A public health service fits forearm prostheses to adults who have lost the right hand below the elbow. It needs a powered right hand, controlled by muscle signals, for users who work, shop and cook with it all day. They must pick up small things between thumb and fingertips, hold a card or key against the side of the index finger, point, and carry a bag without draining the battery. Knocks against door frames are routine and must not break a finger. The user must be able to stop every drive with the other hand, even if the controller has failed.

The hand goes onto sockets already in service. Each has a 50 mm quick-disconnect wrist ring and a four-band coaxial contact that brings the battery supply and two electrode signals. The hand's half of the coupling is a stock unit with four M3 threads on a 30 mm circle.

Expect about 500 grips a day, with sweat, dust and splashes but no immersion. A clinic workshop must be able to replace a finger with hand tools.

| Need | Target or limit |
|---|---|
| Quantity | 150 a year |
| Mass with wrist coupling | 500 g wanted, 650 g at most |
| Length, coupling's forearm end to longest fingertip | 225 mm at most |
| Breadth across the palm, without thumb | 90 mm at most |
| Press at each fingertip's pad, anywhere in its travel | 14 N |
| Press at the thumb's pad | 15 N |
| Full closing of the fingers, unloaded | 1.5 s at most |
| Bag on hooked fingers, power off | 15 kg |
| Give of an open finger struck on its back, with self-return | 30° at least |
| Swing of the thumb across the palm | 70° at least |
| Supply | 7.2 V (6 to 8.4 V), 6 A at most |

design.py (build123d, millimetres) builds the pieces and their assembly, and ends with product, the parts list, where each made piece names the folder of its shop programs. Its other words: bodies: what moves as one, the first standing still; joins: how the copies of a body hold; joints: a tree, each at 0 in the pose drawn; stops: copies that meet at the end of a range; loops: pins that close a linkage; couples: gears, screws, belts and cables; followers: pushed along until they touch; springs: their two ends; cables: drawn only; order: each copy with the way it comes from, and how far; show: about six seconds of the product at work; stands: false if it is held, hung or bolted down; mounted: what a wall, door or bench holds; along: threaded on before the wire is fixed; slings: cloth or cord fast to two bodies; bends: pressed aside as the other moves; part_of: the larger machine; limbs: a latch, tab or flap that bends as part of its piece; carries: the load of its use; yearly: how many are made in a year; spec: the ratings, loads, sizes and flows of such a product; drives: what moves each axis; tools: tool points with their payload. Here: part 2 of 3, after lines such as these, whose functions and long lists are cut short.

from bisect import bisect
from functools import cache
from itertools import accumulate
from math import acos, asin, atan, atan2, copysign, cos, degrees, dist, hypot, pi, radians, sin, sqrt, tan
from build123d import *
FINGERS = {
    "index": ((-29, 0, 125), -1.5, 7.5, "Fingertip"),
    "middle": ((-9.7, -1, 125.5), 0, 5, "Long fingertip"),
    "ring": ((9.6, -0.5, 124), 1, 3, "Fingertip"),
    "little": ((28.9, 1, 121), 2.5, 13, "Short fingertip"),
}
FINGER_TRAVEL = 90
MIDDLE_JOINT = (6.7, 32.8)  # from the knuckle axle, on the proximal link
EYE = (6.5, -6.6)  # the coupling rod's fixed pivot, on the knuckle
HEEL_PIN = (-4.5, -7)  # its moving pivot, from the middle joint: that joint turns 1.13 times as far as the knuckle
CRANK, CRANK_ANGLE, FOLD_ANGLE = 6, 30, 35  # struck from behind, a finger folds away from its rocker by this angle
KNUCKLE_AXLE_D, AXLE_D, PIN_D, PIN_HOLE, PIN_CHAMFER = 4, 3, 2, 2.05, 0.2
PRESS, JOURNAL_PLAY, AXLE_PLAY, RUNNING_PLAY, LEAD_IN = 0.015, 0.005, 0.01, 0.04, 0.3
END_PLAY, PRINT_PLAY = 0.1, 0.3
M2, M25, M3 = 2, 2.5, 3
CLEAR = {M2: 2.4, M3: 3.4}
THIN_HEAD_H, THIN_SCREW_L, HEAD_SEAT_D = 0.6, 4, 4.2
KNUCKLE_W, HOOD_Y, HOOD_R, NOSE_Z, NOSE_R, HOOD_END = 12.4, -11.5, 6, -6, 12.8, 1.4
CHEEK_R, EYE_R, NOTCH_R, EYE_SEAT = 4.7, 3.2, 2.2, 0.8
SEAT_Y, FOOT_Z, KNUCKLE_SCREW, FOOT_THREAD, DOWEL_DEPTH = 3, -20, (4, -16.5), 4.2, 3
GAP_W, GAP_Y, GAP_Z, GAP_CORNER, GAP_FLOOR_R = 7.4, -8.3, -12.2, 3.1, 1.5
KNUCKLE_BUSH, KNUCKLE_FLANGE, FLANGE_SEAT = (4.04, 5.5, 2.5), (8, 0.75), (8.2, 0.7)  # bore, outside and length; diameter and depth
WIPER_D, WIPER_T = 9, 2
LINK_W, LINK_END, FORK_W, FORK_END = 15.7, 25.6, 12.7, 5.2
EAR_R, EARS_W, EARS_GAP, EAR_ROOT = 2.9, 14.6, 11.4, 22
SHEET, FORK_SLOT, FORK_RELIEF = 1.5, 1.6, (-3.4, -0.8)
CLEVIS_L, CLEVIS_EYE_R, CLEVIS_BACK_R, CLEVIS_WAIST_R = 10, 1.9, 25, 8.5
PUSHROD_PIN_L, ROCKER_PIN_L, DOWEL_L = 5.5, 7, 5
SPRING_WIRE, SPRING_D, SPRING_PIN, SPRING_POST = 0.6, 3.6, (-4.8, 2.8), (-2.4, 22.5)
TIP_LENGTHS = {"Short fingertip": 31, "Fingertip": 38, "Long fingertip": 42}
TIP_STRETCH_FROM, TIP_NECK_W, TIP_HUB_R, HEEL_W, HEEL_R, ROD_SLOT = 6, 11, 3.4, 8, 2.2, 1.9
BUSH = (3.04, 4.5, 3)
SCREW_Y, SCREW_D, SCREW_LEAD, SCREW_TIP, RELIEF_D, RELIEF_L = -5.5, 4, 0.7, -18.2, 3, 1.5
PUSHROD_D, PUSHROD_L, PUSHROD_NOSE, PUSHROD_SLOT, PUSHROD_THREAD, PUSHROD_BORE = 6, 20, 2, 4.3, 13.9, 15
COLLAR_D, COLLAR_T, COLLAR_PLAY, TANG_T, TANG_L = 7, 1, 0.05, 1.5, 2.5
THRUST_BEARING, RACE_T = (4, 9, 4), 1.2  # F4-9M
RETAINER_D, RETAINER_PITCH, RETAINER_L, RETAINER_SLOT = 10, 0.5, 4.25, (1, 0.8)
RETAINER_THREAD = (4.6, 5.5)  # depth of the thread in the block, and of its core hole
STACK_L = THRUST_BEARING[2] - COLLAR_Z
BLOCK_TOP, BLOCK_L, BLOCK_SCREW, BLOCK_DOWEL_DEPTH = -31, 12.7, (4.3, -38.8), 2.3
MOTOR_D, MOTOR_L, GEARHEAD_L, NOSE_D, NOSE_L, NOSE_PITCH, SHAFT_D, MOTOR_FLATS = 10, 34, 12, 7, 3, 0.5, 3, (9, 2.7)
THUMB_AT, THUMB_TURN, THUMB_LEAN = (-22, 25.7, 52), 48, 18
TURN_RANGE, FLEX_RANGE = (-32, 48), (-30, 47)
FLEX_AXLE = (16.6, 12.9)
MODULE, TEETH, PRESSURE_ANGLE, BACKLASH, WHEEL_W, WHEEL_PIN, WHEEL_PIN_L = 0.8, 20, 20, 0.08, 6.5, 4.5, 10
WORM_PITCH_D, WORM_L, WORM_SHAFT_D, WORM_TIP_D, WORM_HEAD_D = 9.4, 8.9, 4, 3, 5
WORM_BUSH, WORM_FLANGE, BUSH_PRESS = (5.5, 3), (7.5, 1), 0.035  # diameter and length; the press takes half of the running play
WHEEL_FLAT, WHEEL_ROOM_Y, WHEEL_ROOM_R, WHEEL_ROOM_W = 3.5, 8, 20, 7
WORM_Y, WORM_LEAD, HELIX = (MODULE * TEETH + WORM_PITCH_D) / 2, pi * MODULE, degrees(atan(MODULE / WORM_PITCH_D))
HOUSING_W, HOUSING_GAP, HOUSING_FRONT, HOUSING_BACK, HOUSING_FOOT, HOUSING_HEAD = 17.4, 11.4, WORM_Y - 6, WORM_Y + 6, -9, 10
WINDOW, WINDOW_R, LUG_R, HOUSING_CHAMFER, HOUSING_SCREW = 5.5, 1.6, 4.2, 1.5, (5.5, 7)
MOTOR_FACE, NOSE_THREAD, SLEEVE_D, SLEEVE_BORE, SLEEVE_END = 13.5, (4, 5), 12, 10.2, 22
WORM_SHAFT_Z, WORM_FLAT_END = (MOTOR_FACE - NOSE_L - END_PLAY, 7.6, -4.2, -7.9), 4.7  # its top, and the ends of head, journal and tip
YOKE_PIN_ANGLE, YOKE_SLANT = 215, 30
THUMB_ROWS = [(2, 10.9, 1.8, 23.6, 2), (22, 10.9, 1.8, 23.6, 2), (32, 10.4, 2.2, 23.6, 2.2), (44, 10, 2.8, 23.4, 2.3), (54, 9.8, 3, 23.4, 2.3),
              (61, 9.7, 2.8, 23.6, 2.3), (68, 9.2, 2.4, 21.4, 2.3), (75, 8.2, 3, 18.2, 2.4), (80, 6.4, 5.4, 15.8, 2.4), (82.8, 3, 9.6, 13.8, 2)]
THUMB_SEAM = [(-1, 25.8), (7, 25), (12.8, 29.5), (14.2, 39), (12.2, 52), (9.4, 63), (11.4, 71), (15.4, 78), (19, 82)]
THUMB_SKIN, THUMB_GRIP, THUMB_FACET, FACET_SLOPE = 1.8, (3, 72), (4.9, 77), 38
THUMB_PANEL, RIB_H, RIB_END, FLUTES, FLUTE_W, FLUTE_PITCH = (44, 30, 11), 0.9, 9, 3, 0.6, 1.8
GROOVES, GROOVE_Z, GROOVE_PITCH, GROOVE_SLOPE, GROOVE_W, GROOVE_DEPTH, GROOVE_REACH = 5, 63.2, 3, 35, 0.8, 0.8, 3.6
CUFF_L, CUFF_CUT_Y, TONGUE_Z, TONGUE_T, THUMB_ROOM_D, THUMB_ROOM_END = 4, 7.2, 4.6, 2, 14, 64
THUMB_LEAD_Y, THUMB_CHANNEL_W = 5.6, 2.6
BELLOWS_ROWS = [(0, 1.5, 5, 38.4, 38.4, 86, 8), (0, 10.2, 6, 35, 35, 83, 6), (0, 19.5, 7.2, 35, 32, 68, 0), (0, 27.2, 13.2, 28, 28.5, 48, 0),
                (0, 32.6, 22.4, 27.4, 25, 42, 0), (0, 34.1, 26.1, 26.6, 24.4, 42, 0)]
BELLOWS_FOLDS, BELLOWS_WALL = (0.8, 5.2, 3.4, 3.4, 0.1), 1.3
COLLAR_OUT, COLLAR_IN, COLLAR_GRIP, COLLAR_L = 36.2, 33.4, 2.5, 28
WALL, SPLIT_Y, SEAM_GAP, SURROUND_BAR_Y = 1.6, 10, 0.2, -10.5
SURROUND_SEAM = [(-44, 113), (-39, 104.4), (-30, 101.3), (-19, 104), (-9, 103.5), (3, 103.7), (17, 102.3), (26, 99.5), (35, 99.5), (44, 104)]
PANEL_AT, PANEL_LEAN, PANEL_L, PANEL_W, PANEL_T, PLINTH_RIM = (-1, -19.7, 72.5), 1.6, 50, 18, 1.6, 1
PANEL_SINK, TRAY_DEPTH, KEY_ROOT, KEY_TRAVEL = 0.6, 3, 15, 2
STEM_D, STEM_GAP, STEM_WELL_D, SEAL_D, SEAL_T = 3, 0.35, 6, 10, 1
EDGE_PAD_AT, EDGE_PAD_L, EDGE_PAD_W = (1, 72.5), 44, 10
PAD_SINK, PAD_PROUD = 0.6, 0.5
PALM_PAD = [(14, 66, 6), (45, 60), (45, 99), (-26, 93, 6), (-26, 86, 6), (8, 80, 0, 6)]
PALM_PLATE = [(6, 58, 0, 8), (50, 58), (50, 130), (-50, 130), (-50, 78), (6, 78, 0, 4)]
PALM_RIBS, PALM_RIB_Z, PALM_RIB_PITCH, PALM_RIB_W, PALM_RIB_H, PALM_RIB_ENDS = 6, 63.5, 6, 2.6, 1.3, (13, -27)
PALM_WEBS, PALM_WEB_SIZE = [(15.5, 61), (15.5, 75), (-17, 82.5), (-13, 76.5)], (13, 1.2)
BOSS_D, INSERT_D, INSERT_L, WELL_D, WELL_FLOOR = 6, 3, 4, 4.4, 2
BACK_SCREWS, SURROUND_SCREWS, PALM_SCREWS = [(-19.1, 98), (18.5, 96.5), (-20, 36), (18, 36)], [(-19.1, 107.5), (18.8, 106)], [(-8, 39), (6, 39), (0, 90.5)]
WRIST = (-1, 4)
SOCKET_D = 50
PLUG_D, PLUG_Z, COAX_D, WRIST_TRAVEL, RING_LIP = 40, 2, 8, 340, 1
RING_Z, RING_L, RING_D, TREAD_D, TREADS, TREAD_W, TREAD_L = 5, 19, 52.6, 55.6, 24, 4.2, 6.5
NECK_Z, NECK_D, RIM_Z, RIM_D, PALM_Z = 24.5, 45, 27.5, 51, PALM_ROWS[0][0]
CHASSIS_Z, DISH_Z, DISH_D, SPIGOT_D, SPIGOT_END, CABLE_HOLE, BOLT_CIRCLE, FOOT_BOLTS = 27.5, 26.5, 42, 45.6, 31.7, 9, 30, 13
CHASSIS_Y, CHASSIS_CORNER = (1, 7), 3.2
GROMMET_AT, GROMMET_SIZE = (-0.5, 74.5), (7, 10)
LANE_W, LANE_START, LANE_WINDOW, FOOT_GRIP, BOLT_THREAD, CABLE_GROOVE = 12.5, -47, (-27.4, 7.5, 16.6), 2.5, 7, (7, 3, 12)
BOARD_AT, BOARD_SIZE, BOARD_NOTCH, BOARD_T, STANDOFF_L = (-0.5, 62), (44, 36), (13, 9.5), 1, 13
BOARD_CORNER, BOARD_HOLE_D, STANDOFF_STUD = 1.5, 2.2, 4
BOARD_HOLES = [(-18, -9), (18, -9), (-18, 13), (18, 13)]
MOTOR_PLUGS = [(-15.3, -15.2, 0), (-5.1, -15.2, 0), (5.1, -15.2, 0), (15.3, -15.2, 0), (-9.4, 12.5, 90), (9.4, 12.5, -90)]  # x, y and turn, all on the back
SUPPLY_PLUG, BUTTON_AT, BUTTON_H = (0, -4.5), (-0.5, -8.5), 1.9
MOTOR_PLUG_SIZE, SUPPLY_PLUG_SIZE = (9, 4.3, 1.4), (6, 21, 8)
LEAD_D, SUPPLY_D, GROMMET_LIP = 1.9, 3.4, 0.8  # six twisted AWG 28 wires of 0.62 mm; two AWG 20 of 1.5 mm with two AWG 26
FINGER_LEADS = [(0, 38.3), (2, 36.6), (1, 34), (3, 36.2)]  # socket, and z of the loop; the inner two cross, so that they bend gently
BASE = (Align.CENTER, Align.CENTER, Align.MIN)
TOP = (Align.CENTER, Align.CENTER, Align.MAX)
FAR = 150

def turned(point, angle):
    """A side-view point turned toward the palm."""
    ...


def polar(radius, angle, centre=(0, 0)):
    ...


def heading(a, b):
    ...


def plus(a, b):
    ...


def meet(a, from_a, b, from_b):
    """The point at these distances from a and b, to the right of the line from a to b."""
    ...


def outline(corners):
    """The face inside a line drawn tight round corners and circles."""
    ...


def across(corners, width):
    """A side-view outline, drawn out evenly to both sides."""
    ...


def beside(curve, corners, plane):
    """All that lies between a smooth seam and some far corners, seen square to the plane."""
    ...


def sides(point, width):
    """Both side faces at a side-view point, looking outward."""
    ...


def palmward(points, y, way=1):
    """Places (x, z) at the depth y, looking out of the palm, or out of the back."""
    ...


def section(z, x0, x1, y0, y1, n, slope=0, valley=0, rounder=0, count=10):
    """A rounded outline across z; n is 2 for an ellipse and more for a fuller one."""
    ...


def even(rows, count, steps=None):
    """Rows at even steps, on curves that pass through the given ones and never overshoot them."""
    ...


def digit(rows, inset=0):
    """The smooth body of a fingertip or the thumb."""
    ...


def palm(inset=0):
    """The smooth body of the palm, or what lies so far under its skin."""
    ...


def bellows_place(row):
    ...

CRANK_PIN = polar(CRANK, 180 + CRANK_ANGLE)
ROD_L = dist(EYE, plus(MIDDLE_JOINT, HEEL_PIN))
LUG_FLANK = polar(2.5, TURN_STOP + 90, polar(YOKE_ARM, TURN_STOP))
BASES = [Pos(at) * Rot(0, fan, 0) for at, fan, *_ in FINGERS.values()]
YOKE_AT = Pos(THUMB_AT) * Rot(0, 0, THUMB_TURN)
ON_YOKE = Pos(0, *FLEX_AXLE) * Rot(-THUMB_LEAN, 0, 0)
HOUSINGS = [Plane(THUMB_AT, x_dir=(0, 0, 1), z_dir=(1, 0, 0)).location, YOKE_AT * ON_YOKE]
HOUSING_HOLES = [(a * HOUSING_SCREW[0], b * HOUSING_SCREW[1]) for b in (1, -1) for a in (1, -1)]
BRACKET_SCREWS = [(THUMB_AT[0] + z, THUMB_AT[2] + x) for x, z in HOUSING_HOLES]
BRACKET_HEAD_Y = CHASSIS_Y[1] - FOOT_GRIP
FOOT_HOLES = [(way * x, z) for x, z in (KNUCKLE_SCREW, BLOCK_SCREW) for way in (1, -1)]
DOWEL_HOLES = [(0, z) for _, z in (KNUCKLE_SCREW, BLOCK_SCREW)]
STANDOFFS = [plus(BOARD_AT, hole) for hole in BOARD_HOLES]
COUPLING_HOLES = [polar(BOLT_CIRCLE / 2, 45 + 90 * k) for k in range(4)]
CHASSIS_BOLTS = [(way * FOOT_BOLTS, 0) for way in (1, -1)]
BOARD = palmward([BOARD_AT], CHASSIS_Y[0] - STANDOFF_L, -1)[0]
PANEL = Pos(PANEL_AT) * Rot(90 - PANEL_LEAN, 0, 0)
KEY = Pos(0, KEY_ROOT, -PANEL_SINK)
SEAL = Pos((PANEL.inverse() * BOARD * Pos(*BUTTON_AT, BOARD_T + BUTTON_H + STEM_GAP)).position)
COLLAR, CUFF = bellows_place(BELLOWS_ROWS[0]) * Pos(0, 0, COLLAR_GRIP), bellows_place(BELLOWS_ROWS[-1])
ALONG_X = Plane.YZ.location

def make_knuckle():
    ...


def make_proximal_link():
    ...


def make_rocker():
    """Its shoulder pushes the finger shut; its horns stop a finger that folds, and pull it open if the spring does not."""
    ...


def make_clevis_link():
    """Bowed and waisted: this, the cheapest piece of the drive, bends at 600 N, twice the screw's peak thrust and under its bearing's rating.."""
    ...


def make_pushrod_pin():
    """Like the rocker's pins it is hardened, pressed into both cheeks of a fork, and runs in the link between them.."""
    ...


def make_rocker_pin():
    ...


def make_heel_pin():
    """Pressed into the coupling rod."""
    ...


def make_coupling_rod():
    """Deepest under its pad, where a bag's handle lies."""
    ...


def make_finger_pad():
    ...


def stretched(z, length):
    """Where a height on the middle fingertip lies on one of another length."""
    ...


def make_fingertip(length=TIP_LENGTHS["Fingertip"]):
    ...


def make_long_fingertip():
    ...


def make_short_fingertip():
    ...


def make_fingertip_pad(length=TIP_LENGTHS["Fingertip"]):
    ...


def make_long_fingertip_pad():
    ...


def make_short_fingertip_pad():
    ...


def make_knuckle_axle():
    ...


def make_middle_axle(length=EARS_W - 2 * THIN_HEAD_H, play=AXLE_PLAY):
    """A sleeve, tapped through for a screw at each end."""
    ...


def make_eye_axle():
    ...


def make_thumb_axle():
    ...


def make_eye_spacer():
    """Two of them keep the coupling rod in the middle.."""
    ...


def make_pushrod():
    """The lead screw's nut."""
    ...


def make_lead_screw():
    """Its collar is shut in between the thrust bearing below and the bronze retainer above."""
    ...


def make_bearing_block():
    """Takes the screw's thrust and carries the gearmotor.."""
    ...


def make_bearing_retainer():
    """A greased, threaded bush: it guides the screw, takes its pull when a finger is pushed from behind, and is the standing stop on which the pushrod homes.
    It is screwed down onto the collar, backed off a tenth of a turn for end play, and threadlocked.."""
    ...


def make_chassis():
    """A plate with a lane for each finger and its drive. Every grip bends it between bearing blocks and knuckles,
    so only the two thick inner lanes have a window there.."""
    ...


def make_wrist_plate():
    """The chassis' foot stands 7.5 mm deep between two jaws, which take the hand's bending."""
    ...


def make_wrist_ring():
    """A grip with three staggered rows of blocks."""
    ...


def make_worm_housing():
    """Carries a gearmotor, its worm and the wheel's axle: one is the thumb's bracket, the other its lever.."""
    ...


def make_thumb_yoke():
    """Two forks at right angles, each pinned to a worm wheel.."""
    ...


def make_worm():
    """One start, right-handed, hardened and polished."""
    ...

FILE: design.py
def make_worm_shaft():
    """Runs on two round journals, so that the gearhead feels torque only. Its flat is no deeper than the tip is thin.."""
    top, head, shoulder, tip = WORM_SHAFT_Z
    with BuildPart() as shaft:
        with Locations((0, 0, top)):
            Cylinder(WORM_HEAD_D / 2, top - head, align=TOP)
            Cylinder((WORM_SHAFT_D - RUNNING_PLAY) / 2, top - shoulder, align=TOP)
            chamfer(shaft.edges().group_by(Axis.Z)[0], LEAD_IN)
            Cylinder((WORM_TIP_D - RUNNING_PLAY) / 2, top - tip, align=TOP)
            chamfer(shaft.edges().group_by(Axis.Z)[0], LEAD_IN)
            Box(2 * WORM_HEAD_D, TANG_T, TANG_L, align=TOP, mode=Mode.SUBTRACT)
        with Locations((WORM_TIP_D / 2, 0, WORM_FLAT_END)):
            Box(WORM_SHAFT_D, WORM_SHAFT_D, 2 * WORM_L, align=(Align.MIN, Align.CENTER, Align.MAX), mode=Mode.SUBTRACT)
    return shaft.part


def make_worm_bush(bore=WORM_SHAFT_D):
    """Pressed in from the window."""
    return flanged_bush(bore, WORM_BUSH[0] + BUSH_PRESS, WORM_BUSH[1], *WORM_FLANGE)


def make_worm_tip_bush():
    return make_worm_bush(WORM_TIP_D)


def make_worm_wheel():
    """Involute teeth at the worm's lead angle: their roots bear 90 MPa at the motor's peak, and 270 MPa under a push of 45 N on the thumb's tip.."""
    # It is hobbed without a throat, and run in on its hardened worm until the flanks have bedded
    pitch_r = MODULE * TEETH / 2
    base_r, root_r, tip_r = pitch_r * cos(radians(PRESSURE_ANGLE)), pitch_r - 1.25 * MODULE, pitch_r + MODULE
    radii = [base_r + (tip_r - base_r) * k / 3 for k in range(4)]
    unrolled = [tan(acos(base_r / r)) - acos(base_r / r) for r in (pitch_r, *radii)]
    halves = [degrees((WORM_LEAD / 2 - BACKLASH) / (2 * pitch_r) + unrolled[0] - angle) for angle in unrolled[1:]]
    twist = degrees(WHEEL_W * tan(radians(HELIX)) / pitch_r)
    with BuildSketch(Plane.XY.offset(-WHEEL_W / 2)) as teeth:
        with BuildLine():
            for middle in (360 / TEETH * k - twist / 2 for k in range(TEETH)):
                flanks = [[polar(r, middle + way * half) for r, half in zip(radii, halves)] for way in (-1, 1)]
                for flank in flanks:
                    Spline(*flank)
                Line(polar(root_r, middle - halves[0]), flanks[0][0])
                Line(flanks[0][-1], flanks[1][-1])
                Polyline(flanks[1][0], polar(root_r, middle + halves[0]), polar(root_r, middle + 360 / TEETH - halves[0]))
        make_face()
    with BuildPart() as wheel:
        add(Solid.extrude_linear_with_rotation(teeth.sketch.face(), (0, 0, -WHEEL_W / 2), (0, 0, WHEEL_W), twist))
        split(bisect_by=Plane.XZ.offset(WHEEL_FLAT), keep=Keep.BOTTOM)  # the teeth that never mesh are milled off, to clear bellows and lead
        Hole(AXLE_D / 2)
        with Locations((WHEEL_PIN, 0)):
            Hole(PIN_D / 2)
    return wheel.part


@cache
def thumb_core():
    """What lies under the thumb's rubber."""
    return digit(THUMB_ROWS[:-2], THUMB_SKIN)


def thumb_front():
    return beside(THUMB_SEAM, [(THUMB_SEAM[-1][0], 95), (-20, 95), (-20, THUMB_SEAM[0][1])], Plane.YZ)


def make_thumb_body():
    """It stands on the lever's head and is reamed to its sleeve, which takes the bending; its back runs on down the lever as a screwed tongue."""
    with BuildPart() as mouth:  # inside the bend it ends with the bellows' cuff
        with Locations((0, CUFF_CUT_Y, 0)):
            Box(30, 30, 60, align=(Align.CENTER, Align.MAX, Align.CENTER))
        split(bisect_by=Plane(ON_YOKE.inverse() * CUFF).offset(-CUFF_L), keep=Keep.BOTTOM)
    with BuildPart() as thumb:
        add(digit(THUMB_ROWS))
        add(thumb_front() - thumb_core(), mode=Mode.SUBTRACT)
        split(bisect_by=Plane.XY.offset(TONGUE_Z))
        add(mouth.part, mode=Mode.SUBTRACT)
        with Locations((0, HOUSING_BACK, HOUSING_HEAD)):  # the seat on the lever
            Box(30, 30, 20, align=(Align.CENTER, Align.MAX, Align.MAX), mode=Mode.SUBTRACT)
        with Locations(*palmward(HOUSING_HOLES[:2], HOUSING_BACK + TONGUE_T)):
            Hole(CLEAR[M2] / 2, TONGUE_T)
            Cylinder(WELL_D / 2, 6, align=BASE, mode=Mode.SUBTRACT)
        with Locations((0, WORM_Y, THUMB_ROOM_END)):  # the sleeve's seat, and room for the gearmotor and the bend of its lead
            Cylinder(SLEEVE_D / 2, THUMB_ROOM_END - HOUSING_HEAD, align=TOP, mode=Mode.SUBTRACT)
            Cylinder(THUMB_ROOM_D / 2, THUMB_ROOM_END - SLEEVE_END, align=TOP, mode=Mode.SUBTRACT)
        with Locations((0, THUMB_LEAD_Y - THUMB_CHANNEL_W / 2, THUMB_ROOM_END)):  # channel for the lead, open under the pad
            Box(THUMB_CHANNEL_W, 6, THUMB_ROOM_END, align=(Align.CENTER, Align.MIN, Align.MAX), mode=Mode.SUBTRACT)
            Box(THUMB_CHANNEL_W, 6, THUMB_ROOM_END - THUMB_SEAM[2][1], align=TOP, mode=Mode.SUBTRACT)
    return thumb.part


def thumb_skin():
    """The thumb's outside: a long raised panel with fine flutes, slanted grooves under the tip, and a flat facet on it."""
    with BuildPart() as grooves:
        with Locations(*[Pos(0, THUMB_GRIP[0], GROOVE_Z + k * GROOVE_PITCH) * Rot(-GROOVE_SLOPE, 0, 0) for k in range(GROOVES)]):
            Box(30, 2 * GROOVE_REACH, GROOVE_W)
        add(digit(THUMB_ROWS, GROOVE_DEPTH), mode=Mode.SUBTRACT)
    with BuildPart() as skin:
        with BuildSketch(Plane.XZ.offset(-RIB_END)):
            with Locations((0, THUMB_PANEL[0])):
                SlotOverall(*THUMB_PANEL[1:], rotation=90)
                SlotOverall(THUMB_PANEL[1] - 2.4, THUMB_PANEL[2] - 2.4, rotation=90, mode=Mode.SUBTRACT)
                SlotOverall(THUMB_PANEL[1] - 4.4, THUMB_PANEL[2] - 4.4, rotation=90)
                with GridLocations(FLUTE_PITCH, 0, FLUTES, 1):
                    Rectangle(FLUTE_W, THUMB_PANEL[1] - 4, mode=Mode.SUBTRACT)
        extrude(amount=12)
        add(digit(THUMB_ROWS, -RIB_H), mode=Mode.INTERSECT)
        add(digit(THUMB_ROWS))
        add(grooves.part, mode=Mode.SUBTRACT)
        split(bisect_by=Plane(Pos(0, *THUMB_FACET) * Rot(FACET_SLOPE, 0, 0)), keep=Keep.BOTTOM)
    return skin.part


def make_thumb_pad():
    skin = thumb_skin()
    with BuildPart() as pad:
        add(skin)
        add(thumb_front() - thumb_core(), mode=Mode.INTERSECT)
    return pad.part


def bellows_body(inside):
    """The bellows' outside, or the room in it with the seats of both cuffs."""
    with BuildPart() as body:
        for k, row in enumerate(even(BELLOWS_ROWS, 8 * len(BELLOWS_FOLDS) + 1, [1] * len(BELLOWS_FOLDS))):
            fold, rise = BELLOWS_FOLDS[(k - 1) // 8], sin(k % 8 * pi / 8)
            shapes = (0.5 * rise**4, 0.9 * rise**3, 0.95 * rise**2) if inside else [rise**1.5] * 3  # the folds crowd on the inside of the bend
            inner, side, outer = (fold * shape - BELLOWS_WALL * inside for shape in shapes)
            add(bellows_place(row) * Face(section(0, -row[4] / 2 - side, row[4] / 2 + side, -row[3] / 2 - inner, row[3] / 2 + outer, 2, count=8)))
        loft()
        if inside:
            with Locations(COLLAR):
                Cylinder(COLLAR_OUT / 2, 8, align=TOP)
            with Locations(CUFF):
                cuff = Box(40, 40, 2 * CUFF_L + 1, mode=Mode.PRIVATE)
            add(cuff & ON_YOKE * Solid.make_cylinder(THUMB_ROWS[0][1], 40, Plane((0, WORM_Y, 0))))
    return body.part


def make_bellows():
    """Soft, 40 Shore A, so that it takes little of the thumb's torque."""
    outside, room = bellows_body(False), bellows_body(True)
    with BuildPart() as bellows:
        add(outside)
        add(room, mode=Mode.SUBTRACT)
    return bellows.part


def crown(shift=0):
    """All that lies beyond the seam of the knuckle surround."""
    seam = [(x, z + shift) for x, z in SURROUND_SEAM]
    return beside(seam, [(seam[-1][0], FAR), (seam[0][0], FAR)], Plane.XZ)


@cache
def palm_shell():
    with BuildPart() as shell:
        add(palm())
        add(palm(WALL), mode=Mode.SUBTRACT)
    return shell.part


def insert_bosses(points):
    """Bosses from the back of the hand down to the chassis, for heat-set inserts.."""
    with BuildPart() as bosses:
        with Locations(*palmward(points, CHASSIS_Y[0])):
            Cylinder(BOSS_D / 2, 30, align=TOP)
            Hole(INSERT_D / 2, INSERT_L + 1.5)
        add(palm(WALL / 2), mode=Mode.INTERSECT)
    return bosses.part


def edge_pad_zone(margin=0):
    with BuildPart() as zone:
        with BuildSketch(Plane.YZ.offset(25)):
            with Locations(EDGE_PAD_AT):
                SlotOverall(EDGE_PAD_L + 2 * margin, EDGE_PAD_W + 2 * margin, rotation=90)
        extrude(amount=25)
        add(palm(PAD_SINK), mode=Mode.SUBTRACT)
    return zone.part


def palm_pad_zone():
    with BuildPart() as zone:
        extrude(Plane.XZ.offset(-SPLIT_Y - 1) * outline(PALM_PAD), 25, dir=(0, 1, 0))
        with Locations(*palmward(BACK_SCREWS[:2] + PALM_SCREWS[2:], SPLIT_Y)):  # it leaves the screws free
            Hole(BOSS_D / 2, 30)
        add(palm(PAD_SINK), mode=Mode.SUBTRACT)
    return zone.part


def make_back_cover():
    shell, bosses, recess = palm_shell(), insert_bosses(BACK_SCREWS[:2]), edge_pad_zone(0.1)
    with BuildPart() as lugs:  # at the wrist the inserts sit in lugs on the side walls, which leave room for the fingers' leads
        with BuildSketch(Plane.XZ.offset(-CHASSIS_Y[0])):
            for x, z in BACK_SCREWS[2:]:
                SlotCenterPoint((2 * x, z), (x, z), BOSS_D)
        extrude(amount=INSERT_L + 1)
        with Locations(*palmward(BACK_SCREWS[2:], CHASSIS_Y[0])):
            Hole(INSERT_D / 2)
        add(palm(WALL / 2), mode=Mode.INTERSECT)
    with BuildPart() as plinth:
        for sink, spread in ((0, PLINTH_RIM), (-5, PLINTH_RIM + 4.5)):
            with BuildSketch(Plane(PANEL).offset(sink)):
                SlotOverall(PANEL_L + 2 * spread, PANEL_W + 2 * spread, rotation=90)
        loft()
        add(palm(WALL / 2), mode=Mode.SUBTRACT)
    with BuildPart() as seat:  # flat under the panel's glued root
        with BuildSketch(Plane(PANEL)):
            SlotOverall(PANEL_L + 2 * PRINT_PLAY, PANEL_W + 2 * PRINT_PLAY, rotation=90)
        extrude(amount=TRAY_DEPTH, both=True)
        add(PANEL * KEY * across([polar(PANEL_L, 180 + KEY_TRAVEL), (0, 0), (PANEL_L, 0), (0, PANEL_L)], 2 * PANEL_W), mode=Mode.INTERSECT)
    with BuildPart() as cover:
        add(shell)
        split(bisect_by=Plane.XZ.offset(-SPLIT_Y))
        add(crown(), mode=Mode.SUBTRACT)
        add(plinth.part)
        add([bosses, lugs.part])
        add(recess, mode=Mode.SUBTRACT)
        with BuildSketch(Plane(PANEL).offset(-TRAY_DEPTH)):  # a closed tray under the key
            SlotOverall(PANEL_L + 3 * PLINTH_RIM, PANEL_W + 3 * PLINTH_RIM, rotation=90)
        extrude(amount=TRAY_DEPTH - PLINTH_RIM)
        with Locations(PANEL * SEAL * Pos(0, 0, SEAL_T)):  # the stem's well, which the seal shuts
            Cylinder(SEAL_D / 2, TRAY_DEPTH, align=BASE)
            Hole(STEM_WELL_D / 2, 2 * TRAY_DEPTH)
        add(seat.part, mode=Mode.SUBTRACT)
    return cover.part


def make_knuckle_surround():
    shell, bosses = palm_shell(), insert_bosses(SURROUND_SCREWS)
    bar = split(palm(WALL / 2), Plane.XZ.offset(-SURROUND_BAR_Y))  # solid behind the knuckles
    with BuildPart() as surround:
        add(shell)
        add(bar)
        split(bisect_by=Plane.XZ.offset(-SPLIT_Y))
        add(crown(SEAM_GAP), mode=Mode.INTERSECT)
        add(bosses)
        with BuildSketch(*[base * Pos(0, HOOD_Y - SEAM_GAP, FOOT_Z - 1) for base in BASES]):
            RectangleRounded(KNUCKLE_W + 2 * SEAM_GAP, 40, HOOD_R + SEAM_GAP, align=(Align.CENTER, Align.MIN))
        extrude(amount=-FOOT_Z, mode=Mode.SUBTRACT)
    return surround.part


@cache
def palm_front():
    """The palm's side of the skin, with a collar for the bellows, a well for each screw, and webs that pass the grip on to the chassis.."""
    shell, recess = palm_shell(), palm_pad_zone()
    wells = palmward(BACK_SCREWS + SURROUND_SCREWS + PALM_SCREWS, CHASSIS_Y[1])
    with BuildPart() as posts:
        with Locations(*wells):
            Cylinder(WELL_D / 2 + 1.2, 30, align=BASE)
        with Locations(*palmward(PALM_WEBS, CHASSIS_Y[1])):
            Box(*PALM_WEB_SIZE, 30, align=BASE)
        add(palm(WALL / 2), mode=Mode.INTERSECT)
    with BuildPart() as collar:
        with Locations(YOKE_AT * COLLAR):
            Cylinder(COLLAR_OUT / 2, COLLAR_L, align=TOP)
        add(palm(WALL / 2), mode=Mode.SUBTRACT)
    with BuildPart() as cover:
        add(shell)
        add(collar.part)
        with Locations(YOKE_AT * COLLAR):
            Hole(COLLAR_IN / 2, COLLAR_L)
        with Locations(HOUSINGS[0] * Pos(0, LUG_FLANK[0], HOUSING_FOOT)):  # room for the corner of the thumb's bracket
            Box(HOUSING_W + 2 * PRINT_PLAY, 2 * WINDOW, WINDOW, align=(Align.CENTER, Align.MIN, Align.MIN), mode=Mode.SUBTRACT)
        split(bisect_by=Plane.XZ.offset(-SPLIT_Y), keep=Keep.BOTTOM)
        add(posts.part)
        add(recess, mode=Mode.SUBTRACT)
        with Locations(*[well * Pos(0, 0, WELL_FLOOR) for well in wells]):
            Hole(CLEAR[M2] / 2, WELL_FLOOR)
            Cylinder(WELL_D / 2, 30, align=BASE, mode=Mode.SUBTRACT)
    return cover.part


def make_palm_cover(mode=Mode.SUBTRACT):
    """The heel of the hand, which stays on with the thumb and its bellows.."""
    front = palm_front()
    with BuildPart() as cover:
        add(front)
        extrude(Plane.XZ * outline(PALM_PLATE), 40, dir=(0, 1, 0), mode=mode)
    return cover.part


def make_palm_plate():
    """Comes off by itself, over the screws of the fingers.."""
    return make_palm_cover(Mode.INTERSECT)


def make_grommet():
    """Grips both thumb leads in a window of the chassis that their plugs pass; the knife slit that lets them in is left out"""
    width, height = GROMMET_SIZE
    half = (CHASSIS_Y[1] - CHASSIS_Y[0]) / 2
    with BuildPart() as grommet:
        with BuildSketch():
            RectangleRounded(width, height, CHASSIS_CORNER)
        extrude(amount=half, both=True)
        with BuildSketch(Plane.XY.offset(half), Plane.XY.offset(-half - GROMMET_LIP)):
            RectangleRounded(width + 2 * GROMMET_LIP, height + 2 * GROMMET_LIP, CHASSIS_CORNER + GROMMET_LIP)
        extrude(amount=GROMMET_LIP)
        with BuildSketch():
            SlotCenterToCenter(LEAD_D, LEAD_D, rotation=90)
        extrude(amount=2 * half, both=True, mode=Mode.SUBTRACT)
    return grommet.part


def make_oval_panel():
    """A domed nylon key, glued at its finger end. Pressed near the wrist with 4 N or more, it bends, and its stem works the button through the seal."""
    straight = PANEL_L - PANEL_W
    with BuildPart() as panel:
        with BuildSketch(Plane.XZ.offset(-straight / 2)) as half:
            Ellipse(PANEL_W / 2, PANEL_T - PANEL_SINK)
            Rectangle(PANEL_W, PANEL_T, align=(Align.MIN, Align.MIN), mode=Mode.INTERSECT)
            Rectangle(PANEL_W / 2, PANEL_SINK, align=(Align.MIN, Align.MAX))
        revolve(axis=Axis((0, straight / 2, 0), (0, 0, 1)), revolution_arc=180)
        extrude(half.sketch, straight, dir=(0, -1, 0))
        add(panel.part, rotation=(0, 0, 180))
        with Locations(SEAL * Pos(0, 0, SEAL_T)):
            Cylinder(STEM_D / 2, -SEAL.position.Z - SEAL_T, align=BASE)
    return panel.part


def make_key_seal():
    with BuildPart() as seal:
        Cylinder(SEAL_D / 2, SEAL_T, align=BASE)
    return seal.part


def make_edge_pad():
    zone = edge_pad_zone()
    with BuildPart() as pad:
        add(zone)
        add(palm(-PAD_PROUD), mode=Mode.INTERSECT)
    return pad.part


def palm_grip():
    """The palm's outside as the pad raises it, with its cross ribs."""
    with BuildPart() as grip:
        with BuildSketch(Plane.XZ.offset(-SPLIT_Y)):
            for k in range(PALM_RIBS):
                z = PALM_RIB_Z + k * PALM_RIB_PITCH
                SlotCenterPoint((40, z), (PALM_RIB_ENDS[z > PALM_PAD[-1][1] + PALM_RIB_W], z), PALM_RIB_W)
        extrude(amount=-25)
        add(palm(-PALM_RIB_H), mode=Mode.INTERSECT)
        add(palm(-PAD_PROUD))
    return grip.part


def make_palm_pad():
    zone, grip = palm_pad_zone(), palm_grip()
    with BuildPart() as pad:
        add(zone)
        add(grip, mode=Mode.INTERSECT)
    return pad.part


def make_board():
    with BuildPart() as board:
        with BuildSketch():
            Rectangle(*BOARD_SIZE)
            with Locations((0, BOARD_SIZE[1] / 2)):  # both thumb leads come through this notch
                Rectangle(*BOARD_NOTCH, align=(Align.CENTER, Align.MAX), mode=Mode.SUBTRACT)
            fillet(vertices(), BOARD_CORNER)
            with Locations(*BOARD_HOLES):
                Circle(BOARD_HOLE_D / 2, mode=Mode.SUBTRACT)
        extrude(amount=BOARD_T)
    return board.part


# Bought parts


def sleeve(bore, outside, length, align=BASE):
    with BuildPart() as part:
        Cylinder(outside / 2, length, align=align)
        Hole(bore / 2)
    return part.part


def make_thrust_races(bore, outside, height):
    """The race that turns, with its balls and cage, and the one that stands."""
    with BuildPart() as turning:
        with Locations((0, 0, RACE_T)):
            Cylinder(outside / 2 - END_PLAY, height - RACE_T, align=BASE)
        Hole(bore / 2)
    return turning.part, sleeve(bore + 2 * END_PLAY, outside, RACE_T)


def flanged_bush(bore, outside, length, flange_d, flange_t):
    with BuildPart() as bush:
        Cylinder(outside / 2, length, align=BASE)
        chamfer(bush.edges().group_by(Axis.Z)[-1], LEAD_IN)
        Cylinder(flange_d / 2, flange_t, align=BASE)
        Hole(bore / 2)
    return bush.part


def pin(d, length, coiled=False):
    with BuildPart() as part:
        Cylinder(d / 2, length, align=BASE)
        chamfer(part.edges().filter_by(GeomType.CIRCLE), PIN_CHAMFER)
        if coiled:
            Hole(0.3 * d)
    return part.part


def make_cap_screw(d, length):
    head_d, key = {M2: (3.8, 1.5), M3: (5.5, 2.5)}[d]
    with BuildPart() as screw:
        Cylinder(d / 2, length, align=TOP)
        Cylinder(head_d / 2, d, align=BASE)
        chamfer(screw.edges().group_by(Axis.Z)[0] + screw.edges().group_by(Axis.Z)[-1], d / 10)
        with BuildSketch(Plane.XY.offset(d)):
            RegularPolygon(key / 2, 6, major_radius=False)
        extrude(amount=-0.55 * d, mode=Mode.SUBTRACT)
    return screw.part


def make_countersunk_screw(d, length):
    with BuildPart() as screw:
        Cylinder(d / 2, length, align=TOP)
        Cone(d / 2, 1.12 * d, 0.62 * d, align=TOP)
        with BuildSketch():
            RegularPolygon(d / 3, 6, major_radius=False)
        extrude(amount=-0.44 * d, mode=Mode.SUBTRACT)
    return screw.part


def make_thin_screw(d, length):
    """With a thin head and a Torx socket."""
    with BuildPart() as screw:
        Cylinder(d / 2, length, align=TOP)
        Cylinder(d, THIN_HEAD_H, align=BASE)
        chamfer(screw.edges().group_by(Axis.Z)[0] + screw.edges().group_by(Axis.Z)[-1], 0.2)
        with BuildSketch(Plane.XY.offset(THIN_HEAD_H)):
            Polygon(*[polar(d * (0.42, 0.29)[k % 2], 30 * k) for k in range(12)], align=None)
        extrude(amount=-1, mode=Mode.SUBTRACT)
    return screw.part


def make_standoff():
    with BuildPart() as post:
        with BuildSketch():
            RegularPolygon(2, 6, major_radius=False, rotation=30)
        extrude(amount=STANDOFF_L)
        Cylinder(M2 / 2, STANDOFF_STUD, align=TOP)
        with Locations((0, 0, STANDOFF_L)):
            Hole(M2 / 2, STANDOFF_STUD + 1)
    return post.part


def make_gearmotor():
    """Gearhead, motor and encoder, hanging from a threaded nose."""
    with BuildPart() as motor:
        Cylinder(MOTOR_D / 2, MOTOR_L, align=TOP)
        Cylinder(NOSE_D / 2, NOSE_L, align=BASE)
        chamfer(motor.edges().group_by(Axis.Z)[0], LEAD_IN)
        with Locations((0, 0, -GEARHEAD_L), (0, 0, 3 - MOTOR_L)):
            Torus(MOTOR_D / 2, 0.2, mode=Mode.SUBTRACT)
        with Locations((0, 0, LEAD_IN - GEARHEAD_L)), PolarLocations(MOTOR_FLATS[0] / 2, 2):  # spanner flats: the nose is tightened to 1 N m
            Box(1, MOTOR_D, MOTOR_FLATS[1], align=(Align.MIN, Align.CENTER, Align.MIN), mode=Mode.SUBTRACT)
        Cylinder(SHAFT_D / 2 + 0.02, NOSE_L, align=BASE, mode=Mode.SUBTRACT)
    return motor.part


def make_motor_shaft():
    with BuildPart() as shaft:
        with Locations((0, 0, NOSE_L)):
            Cylinder(SHAFT_D / 2, NOSE_L - 2 * LEAD_IN, align=TOP)
        with BuildSketch(Plane.XY.offset(NOSE_L)):
            Circle(SHAFT_D / 2)
            Rectangle(2 * SHAFT_D, TANG_T - 0.02, mode=Mode.INTERSECT)
        extrude(amount=TANG_L)
    return shaft.part


def make_return_spring():
    """Hooked on the rocker's pin and the link's post, it holds the two together with 7 N, or 34 N mm: six times a finger's weight.
    It turns with both, so a grip does not stretch it; a full fold brings it to 13 N."""
    coil_r = (SPRING_D - SPRING_WIRE) / 2
    slack = coil_r - (SPRING_WIRE + PIN_D) / 2
    span = dist(SPRING_PIN, SPRING_POST) - 2 * slack
    with BuildPart() as spring:
        with Locations((0, 0, slack + span / 2)):
            Cylinder(SPRING_D / 2, span - 1.5 * coil_r)
            Hole(SPRING_D / 2 - SPRING_WIRE)
        with Locations(Pos(0, 0, slack) * Rot(0, 90, 0), Pos(0, 0, slack + span) * Rot(90, 0, 90)):
            Torus(coil_r, SPRING_WIRE / 2)
    return spring.part


def make_socket_ring():
    """The coupling's half that stays on the forearm socket."""
    with BuildPart() as ring:
        Cylinder(SOCKET_D / 2, RING_Z + RING_L, align=BASE)
        chamfer(ring.edges().filter_by(GeomType.CIRCLE), 0.5)
        with Locations((0, 0, RING_Z + RING_L)):
            CounterBoreHole(COAX_D / 2 + 1, PLUG_D / 2 + 0.03, RING_Z + RING_L - PLUG_Z)
    return ring.part


def make_wrist_plug():
    """The coupling's half on the hand, with the coaxial plug's four bands."""
    with BuildPart() as plug:
        with Locations((0, 0, PLUG_Z)):
            Cylinder(PLUG_D / 2, NECK_Z - PLUG_Z, align=BASE)
            chamfer(plug.edges().group_by(Axis.Z)[0], 1)
            Hole(PLUG_D / 2 - 6, 13)
            Cylinder(COAX_D / 2, CHASSIS_Z - PLUG_Z, align=BASE)
        with Locations(*[(0, 0, PLUG_Z + 3 * band) for band in (1, 2, 3)]):
            Torus(COAX_D / 2, 0.4, mode=Mode.SUBTRACT)
        with Locations(*[(*at, NECK_Z) for at in COUPLING_HOLES]):
            Hole(M3 / 2, BOLT_THREAD)
    return plug.part


def make_connector(length, width, height):
    """A keyed socket with its plug in it."""
    with BuildPart() as connector:
        Box(length, width, height, align=BASE)
        chamfer(connector.edges().group_by(Axis.Z)[-1], LEAD_IN)
    return connector.part


def aimed(start, end):
    """The place of a link that stands on one side-view point and points at another."""
    return Pos(0, *start) * Rot(heading(start, end) - 90, 0, 0)


def finger_places(base, angle):
    """Where the proximal link, fingertip, coupling rod, pushrod and clevis link lie at a knuckle angle."""
    middle, crank = turned(MIDDLE_JOINT, angle), turned(CRANK_PIN, angle)
    heel = meet(middle, hypot(*HEEL_PIN), EYE, ROD_L)
    nut = (SCREW_Y, crank[1] - sqrt(CLEVIS_L**2 - (crank[0] - SCREW_Y) ** 2))
    tip = Pos(0, *middle) * Rot(heading(middle, heel) - heading((0, 0), HEEL_PIN), 0, 0)
    return [base * place for place in (Rot(-angle, 0, 0), tip, aimed(EYE, heel), Pos(0, *nut), aimed(nut, crank))]


def flanks(frames, point, width, inward=False):
    """Places on both sides of each frame, looking outward or inward."""
    return [frame * side.location * Rot(180 * inward, 0, 0) for frame in frames for side in sides(point, width)]


def through(frame, point, length):
    """The place of a part that lies evenly across a frame."""
    return frame * Pos(-length / 2, *point) * ALONG_X


LINKS, TIPS, RODS, PUSHRODS, CLEVISES = zip(*[finger_places(base, row[2]) for base, row in zip(BASES, FINGERS.values())])
SCREWS = [base * Pos(0, SCREW_Y, BLOCK_TOP) for base in BASES]
WHEELS = [YOKE_AT * Rot(0, 0, 90), YOKE_AT * Pos(0, *FLEX_AXLE) * ALONG_X * Rot(0, 0, YOKE_PIN_ANGLE)]

WORMS = [housing * Pos(0, WORM_Y) * Rot(0, 0, 270 - TEETH * tooth) for housing, tooth in zip(HOUSINGS, (THUMB_TURN, YOKE_PIN_ANGLE + THUMB_LEAN))]
UNDER_MOTOR = Pos(0, 0, MOTOR_FACE) * Rot(180, 0, 0)
MOTORS = [screw * Pos(0, 0, -BLOCK_L) for screw in SCREWS] + [housing * Pos(0, WORM_Y) * UNDER_MOTOR for housing in HOUSINGS]
PLUGS = [*[BOARD * Pos(x, y, BOARD_T) * Rot(0, 0, turn) for x, y, turn in MOTOR_PLUGS], BOARD * Pos(SUPPLY_PLUG) * Rot(0, 180, 0)]
THUMB = HOUSINGS[1]

if __name__ == "__main__":
    knuckle, link, rocker, clevis, rod = make_knuckle(), make_proximal_link(), make_rocker(), make_clevis_link(), make_coupling_rod()
    fingertip, tip_pad, finger_pad, spring = make_fingertip(), make_fingertip_pad(), make_finger_pad(), make_return_spring()
    knuckle_axle, middle_axle, eye_axle = make_knuckle_axle(), make_middle_axle(), make_eye_axle()
    pushrod, lead_screw, block, retainer = make_pushrod(), make_lead_screw(), make_bearing_block(), make_bearing_retainer()
    housing, worm, wheel, worm_shaft = make_worm_housing(), make_worm(), make_worm_wheel(), make_worm_shaft()
    worm_bush, worm_tip_bush, motor, motor_shaft = make_worm_bush(), make_worm_tip_bush(), make_gearmotor(), make_motor_shaft()
    shaft_race, housing_race = make_thrust_races(*THRUST_BEARING)
    bush, wiper, insert, standoff = sleeve(*BUSH), sleeve(PUSHROD_D - RUNNING_PLAY, WIPER_D, WIPER_T), sleeve(M2, INSERT_D, INSERT_L, TOP), make_standoff()
    pushrod_pin, rocker_pin, heel_pin = make_pushrod_pin(), make_rocker_pin(), make_heel_pin()
    dowel, wheel_pin = pin(PIN_D, DOWEL_L, coiled=True), pin(PIN_D, WHEEL_PIN_L, coiled=True)
    thumb_axle, eye_spacer, knuckle_bush = make_thumb_axle(), make_eye_spacer(), flanged_bush(*KNUCKLE_BUSH, *KNUCKLE_FLANGE)
    knuckle_screw, axle_screw, thumb_screw = make_thin_screw(M25, THIN_SCREW_L), make_thin_screw(M2, THIN_SCREW_L), make_thin_screw(M2, 5)
    foot_screw, cover_screw = make_cap_screw(M2, 6), make_cap_screw(M2, 12)
    chassis_screw, wrist_screw = make_countersunk_screw(M3, 8), make_cap_screw(M3, 8)
    motor_plug = make_connector(*MOTOR_PLUG_SIZE)
    assembly = Compound(children=[
        Pos(WRIST) * make_socket_ring(),  # Socket ring-1
        Pos(WRIST) * make_wrist_plug(),  # Wrist plug-1
        Pos(*WRIST, RING_Z) * make_wrist_ring(),  # Wrist ring-1
        Pos(WRIST) * make_wrist_plate(),  # Wrist plate-1
        *[Pos(*plus(WRIST, at), DISH_Z) * wrist_screw for at in COUPLING_HOLES],  # Wrist screw
        Location() * make_chassis(),  # Chassis-1
        *[Pos(*plus(WRIST, at), NECK_Z) * Rot(180, 0, 0) * chassis_screw for at in CHASSIS_BOLTS],  # Chassis screw
        *[at * knuckle for at in BASES],  # Knuckle
        *[at * knuckle_bush for at in flanks(BASES, (0, 0), KNUCKLE_W + 2 * (KNUCKLE_FLANGE[1] - FLANGE_SEAT[1]), inward=True)],  # Knuckle bush
        *[at * Pos(0, SCREW_Y, FOOT_Z) * wiper for at in BASES],  # Wiper
        *[at * link for at in LINKS],  # Proximal link
        *[at * rocker for at in LINKS],  # Rocker
        *[at * knuckle_axle for at in flanks(LINKS, (0, 0), LINK_W - 2 * THIN_HEAD_H)[1::2]],  # Knuckle axle
        *[at * knuckle_screw for at in flanks(LINKS, (0, 0), LINK_W - 2 * THIN_HEAD_H)[::2]],  # Knuckle axle screw
        *[through(at, MIDDLE_JOINT, 0) * middle_axle for at in LINKS],  # Middle axle
        *[at * axle_screw for at in flanks(LINKS, MIDDLE_JOINT, EARS_W - 2 * THIN_HEAD_H)],  # Middle axle screw
        *[through(at, EYE, 0) * eye_axle for at in BASES],  # Eye axle
        *[at * axle_screw for at in flanks(BASES, EYE, KNUCKLE_W - 2 * EYE_SEAT)],  # Eye axle screw
        *[at * aimed(SPRING_PIN, SPRING_POST) * spring for at in LINKS],  # Return spring
        *[at * eye_spacer for at in flanks(BASES, EYE, GAP_W, inward=True)],  # Eye spacer
        *[through(at, (0, 0), SHEET) * rod for at in RODS],  # Coupling rod
        *[at * finger_pad for at in RODS],  # Finger pad
        *[at * fingertip for at in TIPS[::2]],  # Fingertip
        TIPS[1] * make_long_fingertip(),  # Long fingertip-1
        TIPS[3] * make_short_fingertip(),  # Short fingertip-1
        *[at * tip_pad for at in TIPS[::2]],  # Fingertip pad
        TIPS[1] * make_long_fingertip_pad(),  # Long fingertip pad-1
        TIPS[3] * make_short_fingertip_pad(),  # Short fingertip pad-1
        *[at * bush for at in flanks(TIPS, (0, 0), EARS_GAP - PRINT_PLAY, inward=True)],  # Middle bush
        *[through(at, (0, ROD_L), HEEL_W) * heel_pin for at in RODS],  # Heel pin
        *[through(at, (0, 0), SHEET) * clevis for at in CLEVISES],  # Clevis link
        *[through(at, point, ROCKER_PIN_L) * rocker_pin for at in LINKS for point in (CRANK_PIN, SPRING_PIN)],  # Rocker pin
        *[at * pushrod for at in PUSHRODS],  # Pushrod
        *[through(at, (0, 0), PUSHROD_PIN_L) * pushrod_pin for at in PUSHRODS],  # Pushrod pin
        *[at * lead_screw for at in SCREWS],  # Lead screw
        *[at * Pos(0, 0, -STACK_L) * shaft_race for at in SCREWS],  # Thrust bearing shaft race
        *[at * Pos(0, 0, -STACK_L) * housing_race for at in SCREWS],  # Thrust bearing housing race
        *[at * block for at in BASES],  # Bearing block
        *[at * retainer for at in SCREWS],  # Bearing retainer
        *[at * motor for at in MOTORS[:4]],  # Finger gearmotor
        *[at * motor_shaft for at in MOTORS[:4]],  # Finger motor shaft
        *[base * at * dowel for base in BASES for at in palmward(DOWEL_HOLES, SEAT_Y - 2.2)],  # Foot dowel
        *[base * at * foot_screw for base in BASES for at in palmward(FOOT_HOLES, SEAT_Y + FOOT_GRIP)],  # Foot screw
        *[at * housing for at in HOUSINGS],  # Worm housing
        *[at * foot_screw for at in palmward(BRACKET_SCREWS, BRACKET_HEAD_Y, -1)],  # Bracket screw
        *[at * bush for at in flanks(HOUSINGS, (0, 0), HOUSING_GAP)],  # Thumb bush
        *[at * worm for at in WORMS],  # Worm
        *[at * worm_shaft for at in WORMS],  # Worm shaft
        *[at * Pos(0, WORM_Y, WINDOW - WORM_FLANGE[1]) * worm_bush for at in HOUSINGS],  # Worm bush
        *[at * Pos(0, WORM_Y, WORM_FLANGE[1] - WINDOW) * Rot(180, 0, 0) * worm_tip_bush for at in HOUSINGS],  # Worm tip bush
        *[at * motor for at in MOTORS[4:]],  # Thumb gearmotor
        *[at * UNDER_MOTOR * motor_shaft for at in WORMS],  # Thumb motor shaft
        YOKE_AT * make_thumb_yoke(),  # Thumb yoke-1
        *[at * wheel for at in WHEELS],  # Worm wheel
        *[at * Pos(WHEEL_PIN, 0, -WHEEL_PIN_L / 2) * wheel_pin for at in WHEELS],  # Wheel pin
        *[at * thumb_axle for at in WHEELS],  # Thumb axle
        *[at * axle_screw for at in flanks(HOUSINGS, (0, 0), HOUSING_W + END_PLAY)],  # Thumb axle screw
        THUMB * make_thumb_body(),  # Thumb body-1
        THUMB * make_thumb_pad(),  # Thumb pad-1
        *[THUMB * at * thumb_screw for at in palmward(HOUSING_HOLES[:2], HOUSING_BACK + TONGUE_T)],  # Thumb screw
        YOKE_AT * make_bellows(),  # Bellows-1
        *[at * standoff for at in palmward(STANDOFFS, CHASSIS_Y[0], -1)],  # Standoff
        palmward([GROMMET_AT], sum(CHASSIS_Y) / 2)[0] * make_grommet(),  # Grommet-1
        BOARD * make_board(),  # Board-1
        *[BOARD * Pos(*at, BOARD_T) * axle_screw for at in BOARD_HOLES],  # Board screw
        *[at * motor_plug for at in PLUGS[:4]],  # Finger connector
        *[at * motor_plug for at in PLUGS[4:6]],  # Thumb connector
        PLUGS[6] * make_connector(*SUPPLY_PLUG_SIZE),  # Supply connector-1
        Location() * make_back_cover(),  # Back cover-1
        Location() * make_knuckle_surround(),  # Knuckle surround-1
        Location() * make_palm_cover(),  # Palm cover-1
        Location() * make_palm_plate(),  # Palm plate-1
        PANEL * make_oval_panel(),  # Oval panel-1
        PANEL * SEAL * make_key_seal(),  # Key seal-1
        Location() * make_edge_pad(),  # Edge pad-1
        Location() * make_palm_pad(),  # Palm pad-1
        *[at * insert for at in palmward(BACK_SCREWS + SURROUND_SCREWS, CHASSIS_Y[0])],  # Insert
        *[at * cover_screw for at in palmward(BACK_SCREWS + SURROUND_SCREWS, CHASSIS_Y[1] + WELL_FLOOR)],  # Cover screw
        *[at * foot_screw for at in palmward(PALM_SCREWS, CHASSIS_Y[1] + WELL_FLOOR)],  # Palm cover screw
    ])


def spot(frame, *point):
    return [round(v, 4) for v in (frame * Pos(*point or (0, 0, 0))).position]


def way(frame, *direction):
    return [round(v, 6) for v in (frame * Pos(*direction)).position - frame.position]


def share(name, index, each=1):
    """The copies of a piece that belong to one finger, or to one drive of the thumb."""
    return [f"{name}-{index * each + k + 1}" for k in range(each)]


def put(copies, direction, travel, frame=Location()):
    return {"put": [copies] if isinstance(copies, str) else copies, "from": way(frame, *direction), "travel": travel}


def made(material, finish, *names, **more):
    return {name: {"folder": name.lower().replace(" ", "_"), "material": material, "finish": finish, **more} for name in names}


def bought(what, *names, **more):
    return {name: {"bought": what, **more} for name in names}


def thread(d, frame, depth, male=False):
    """A thread that runs from a place against its z."""
    pitch = {M2: 0.4, M25: 0.45, M3: 0.5, SCREW_D: SCREW_LEAD, NOSE_D: NOSE_PITCH, RETAINER_D: RETAINER_PITCH}[d]
    return {"male": male, "d": d, "pitch": pitch, "from": spot(frame), "to": spot(frame, 0, 0, -depth)}


def hinge(name, on, moves, frame, axis=(-1, 0, 0), **more):
    return {"name": name, "type": "hinge", "on": on, "moves": moves, "at": spot(frame), "axis": way(frame, *axis), **more}


RIGHT, LEFT, FRONT, BACK, UP, DOWN = (1, 0, 0), (-1, 0, 0), (0, 1, 0), (0, -1, 0), (0, 0, 1), (0, 0, -1)


def course(body, points, frame=Location()):
    return [[body, spot(frame, *at), way(frame, *Vector(direction).normalized())] for at, direction in points]


def lead(body, motor, plug, *between):
    """A gearmotor's lead, from its encoder to its plug."""
    return {"d": LEAD_D, "finish": "black rubber", "through": [
        *course(body, [((0, 0, -MOTOR_L), DOWN)], motor), *between, *course("palm", [((0, -MOTOR_PLUG_SIZE[1] / 2, LEAD_D / 2), FRONT)], plug)]}


def through_grommet(side):
    return course("palm", [((GROMMET_AT[0], y, GROMMET_AT[1] + side * LEAD_D / 2), BACK) for y in (CHASSIS_Y[1] + GROMMET_LIP, SCREW_Y)])


def finger(i, name):
    """One finger with its drive: what moves, what holds it together, and how it is built."""
    base, (_, _, posed, kind) = BASES[i], FINGERS[name]
    (knuckle, link, rocker, axle, axle_screw, middle_axle, eye_axle, spring, rod, pad, heel_pin, clevis, pushrod, pushrod_pin, wiper, screw, block,
     retainer, motor, shaft, shaft_race, housing_race) = [f"{piece}-{i + 1}" for piece in (
        "Knuckle", "Proximal link", "Rocker", "Knuckle axle", "Knuckle axle screw", "Middle axle", "Eye axle", "Return spring", "Coupling rod", "Finger pad", "Heel pin",
        "Clevis link", "Pushrod", "Pushrod pin", "Wiper", "Lead screw", "Bearing block", "Bearing retainer", "Finger gearmotor", "Finger motor shaft",
        "Thrust bearing shaft race", "Thrust bearing housing race")]
    knuckle_bushes, bushes, middle_screws, eye_screws, dowels, spacers, rocker_pins = [share(piece, i, 2) for piece in (
        "Knuckle bush", "Middle bush", "Middle axle screw", "Eye axle screw", "Foot dowel", "Eye spacer", "Rocker pin")]
    number = [row[3] for row in FINGERS.values()][: i + 1].count(kind)
    tip, tip_pad, foot_screws = f"{kind}-{number}", f"{kind} pad-{number}", share("Foot screw", i, 4)
    socket, loop_z = FINGER_LEADS[i]
    (x0, y0, _), (x1, y1, _) = spot(MOTORS[i], 0, 0, -MOTOR_L), spot(PLUGS[socket], 0, 0, LEAD_D / 2)
    return {
        "bodies": {f"{name} link": [link, axle, axle_screw, middle_axle, *middle_screws], f"{name} rocker": [rocker, *rocker_pins, spring],
                   f"{name} tip": [tip, tip_pad, *bushes], f"{name} rod": [rod, pad, heel_pin], f"{name} clevis": [clevis], f"{name} pushrod": [pushrod, pushrod_pin],
                   f"{name} screw": [screw, shaft, shaft_race]},
        "palm": [knuckle, eye_axle, wiper, block, retainer, motor, housing_race, *knuckle_bushes, *eye_screws, *dowels, *foot_screws, *spacers],
        "joins": [[tip_pad, tip, "glue"], [pad, rod, "glue"], [heel_pin, rod, "press"], [pushrod_pin, pushrod, "press"], [wiper, knuckle, "press"],
                  [retainer, block, "glue"],  # threadlocker, which keeps the end play as it is set
                  *[[copy, seat, "press"] for copies, seat in ((knuckle_bushes, knuckle), (rocker_pins, rocker), (bushes, tip), (dowels, "Chassis-1")) for copy in copies]],
        "joints": [hinge(name, "palm", f"{name} link", base, range=[-posed, FINGER_TRAVEL - posed]),
                   hinge(f"{name} fold", f"{name} link", f"{name} rocker", base, range=[-FOLD_ANGLE, 0], after={name: FOLD_ANGLE}),
                   hinge(f"{name} middle joint", f"{name} link", f"{name} tip", TIPS[i]),
                   hinge(f"{name} eye", "palm", f"{name} rod", RODS[i]),
                   {**hinge(f"{name} stroke", "palm", f"{name} pushrod", PUSHRODS[i], UP), "type": "slide"},
                   hinge(f"{name} clevis", f"{name} pushrod", f"{name} clevis", CLEVISES[i]),
                   hinge(f"{name} screw", "palm", f"{name} screw", SCREWS[i], UP)],
        "stops": [{"joint": name, "at": -posed, "between": [pushrod, retainer]},
                  *[{"joint": f"{name} fold", "at": angle, "between": [rocker, link]} for angle in (0, -FOLD_ANGLE)]],
        "followers": [{"joint": f"{name} fold", "between": [rocker, link], "toward": 1}],
        "loops": [{"between": [f"{name} rod", f"{name} tip"], "at": spot(TIPS[i], 0, *HEEL_PIN), "axis": way(base, *RIGHT)},
                  {"between": [f"{name} clevis", f"{name} rocker"], "at": spot(LINKS[i], 0, *CRANK_PIN), "axis": way(base, *RIGHT)}],
        "couples": [{"follows": f"{name} screw", "drive": f"{name} stroke", "ratio": -360 / SCREW_LEAD, "between": [screw, pushrod]}],
        "springs": [{"copy": spring, "from": [f"{name} rocker", spot(LINKS[i], 0, *SPRING_PIN)], "to": [f"{name} link", spot(LINKS[i], 0, *SPRING_POST)]}],
        # At 27 % the screw pushes with 111 N rated and 290 N at peak, and pins and guide pass on 85 %. Its lever is 5.1 mm open, as rated here,
        "drives": [{"joint": name, "by": [motor, shaft], "rated": 0.48, "peak": 1.26, "speed": 76, "brake": True}],
        "tools": [{"on": tip_pad, "at": spot(TIPS[i], 0, 8, stretched(30, TIP_LENGTHS[kind])), "payload_kg": 0.5}],
        "cables": [lead("palm", MOTORS[i], PLUGS[socket], *course("palm", [(((x0 + x1) / 2, (y0 + y1) / 2, loop_z), (x1 - x0, y1 - y0, 0))]))],
        "order": [
            {"group": f"{name} tip", "steps": [
                {"put": [tip]}, put(tip_pad, FRONT, 15, TIPS[i]), put(bushes[0], RIGHT, 8, base), put(bushes[1], LEFT, 8, base),
                put(rod, DOWN, 15, RODS[i]), put(heel_pin, RIGHT, 15, base), put(pad, FRONT, 10, RODS[i])]},
            {"group": f"{name} rocker", "steps": [
                {"put": [pushrod]}, put(clevis, UP, 10, base), put(pushrod_pin, RIGHT, 10, base), put(rocker, UP, 15, base), put(spring, UP, 10, LINKS[i]),
                put(rocker_pins, RIGHT, 10, base)]},
            {"group": f"{name} drive", "steps": [
                {"put": [block]}, put([housing_race, shaft_race], UP, 12, base), put(screw, UP, 15, base),
                put(retainer, UP, 20, base), put([motor, shaft], DOWN, 12, base)]},
            {"group": name, "steps": [
                {"put": [knuckle]}, put(knuckle_bushes[0], RIGHT, 8, base), put(knuckle_bushes[1], LEFT, 8, base), put(wiper, DOWN, 8, base),
                put(f"@{name} rocker", UP, 40, base), {"put": [link], "path": [way(LINKS[i], 0, -2.5, 0), way(LINKS[i], 0, 0, 30)]},
                put(axle, LEFT, 20, base), put(axle_screw, RIGHT, 8, base),
                put(f"@{name} tip", (0, 0.6, 0.8), 40, LINKS[i]), put(middle_axle, LEFT, 20, base), put(middle_screws[0], RIGHT, 8, base), put(middle_screws[1], LEFT, 8, base),
                put(spacers, FRONT, 12, base), put(eye_axle, LEFT, 20, base), put(eye_screws[0], RIGHT, 8, base), put(eye_screws[1], LEFT, 8, base),
                put(f"@{name} drive", DOWN, 20, base)]},
            put(dowels, BACK, 10), put(f"@{name}", BACK, 40), put(foot_screws, FRONT, 12)],
    }


def worm_drive(i, name, carrier, joint):
    """One of the thumb's two drives, whose housing lies on the body named as its carrier."""
    housing, worm, worm_shaft, bush, tip_bush, wheel, motor, shaft, wheel_pin, axle = [f"{piece}-{i + 1}" for piece in (
        "Worm housing", "Worm", "Worm shaft", "Worm bush", "Worm tip bush", "Worm wheel", "Thumb gearmotor", "Thumb motor shaft", "Wheel pin", "Thumb axle")]
    bushes, frame = share("Thumb bush", i, 2), HOUSINGS[i]
    return {
        "bodies": {f"{name} worm": [worm, worm_shaft, shaft]},
        carrier: [housing, motor, bush, tip_bush, *bushes],
        "yoke": [wheel, wheel_pin, axle, *share("Thumb axle screw", i, 2)],
        "joins": [*[[copy, housing, "press"] for copy in (bush, tip_bush, *bushes)], [wheel_pin, "Thumb yoke-1", "press"]],
        "joints": [joint, hinge(f"{name} worm", carrier, f"{name} worm", WORMS[i], UP)],
        "stops": [{"joint": name, "at": joint["range"][0], "between": ["Thumb yoke-1", housing]}],
        "couples": [{"follows": f"{name} worm", "drive": name, "ratio": TEETH, "between": [worm, wheel]}],
        # The worm and its bushes together pass on 30 %.
        "drives": [{"joint": name, "by": [motor, shaft], "rated": 0.57, "peak": 1.2, "speed": 72, "brake": True}],
        "order": [{"group": name, "steps": [
            {"put": [housing]}, *[put(copy, side, 8, frame) for copy, side in zip(bushes, (RIGHT, LEFT))],
            *[{"put": [copy], "path": [way(frame, 0, 0, side * WORM_BUSH[1]), way(frame, 0, 15, 0)]} for copy, side in ((bush, -1), (tip_bush, 1))],
            put(worm, FRONT, 15, frame), put(worm_shaft, UP, 35, frame), put([motor, shaft], UP, 30, frame)]}],
    }


def gathered(key, units):
    return [item for unit in units for item in unit.get(key, [])]


def grip(angles, turn, flex, seconds=1.0, **more):
    moves = {name: angle - row[2] for (name, row), angle in zip(FINGERS.items(), angles)}
    return {"move": {**moves, "thumb turn": turn, "thumb flex": flex, **more}, "seconds": seconds}


fingers = [finger(i, name) for i, name in enumerate(FINGERS)]
thumb_drives = [worm_drive(0, "thumb turn", "palm", hinge("thumb turn", "palm", "yoke", YOKE_AT, DOWN, range=list(TURN_RANGE))),
                worm_drive(1, "thumb flex", "thumb", hinge("thumb flex", "yoke", "thumb", THUMB, RIGHT, range=list(FLEX_RANGE)))]
units = fingers + thumb_drives
connectors = [*share("Finger connector", 0, 4), *share("Thumb connector", 0, 2), "Supply connector-1"]
inserts, cover_screws, palm_screws = share("Insert", 0, 6), share("Cover screw", 0, 6), share("Palm cover screw", 0, 3)
FINGER_MOTOR = "coreless DC motor with gearbox, 10 mm, 7.2 V, 1.33 A peak, planetary 26:1, 615 rpm, 46 mNm rated, 120 mNm peak, with Hall encoder"
THUMB_MOTOR = "coreless DC motor with gearbox, 10 mm, 7.2 V, 1 A peak, planetary 64:1, 250 rpm, 95 mNm rated, 200 mNm peak, with Hall encoder"
COUPLING = "quick-disconnect wrist unit 50 mm, with 15 degree detent and four-band coaxial plug, 8.4 V 6 A"
MOTOR_NOSE = [thread(NOSE_D, Pos(0, 0, NOSE_L), NOSE_L, male=True)]

product = {
    "name": "Myoelectric prosthetic hand, right",
    "yearly": 150,
    "pieces": {
        **made("stainless steel 303", "chrome", "Knuckle"),  # mirror-polished, with no plating
        **made("stainless steel 303", "stainless steel", "Knuckle axle", "Worm shaft"),
        **made("stainless steel 420", "stainless steel", "Middle axle", "Eye axle", "Thumb axle", "Pushrod pin", "Rocker pin", "Heel pin", "Worm"),
        **made("stainless steel 303", "stainless steel", "Lead screw",
               threads=[thread(SCREW_D, Pos(0, 0, SCREW_TIP - BLOCK_TOP), SCREW_TIP - BLOCK_TOP, male=True)]),
        **made("stainless steel 304", "stainless steel", "Coupling rod"),
        **made("aluminium A356", "aluminium", "Proximal link"),
        **made("aluminium 7075-T6", "blackened steel", "Rocker", "Wrist plate"),  # black anodised
        **made("aluminium 7075-T6", "aluminium", "Chassis", "Worm housing", "Thumb yoke"),
        **made("aluminium 7075-T6", "aluminium", "Bearing block", threads=[thread(RETAINER_D, Pos(0, SCREW_Y, BLOCK_TOP), RETAINER_THREAD[0])]),
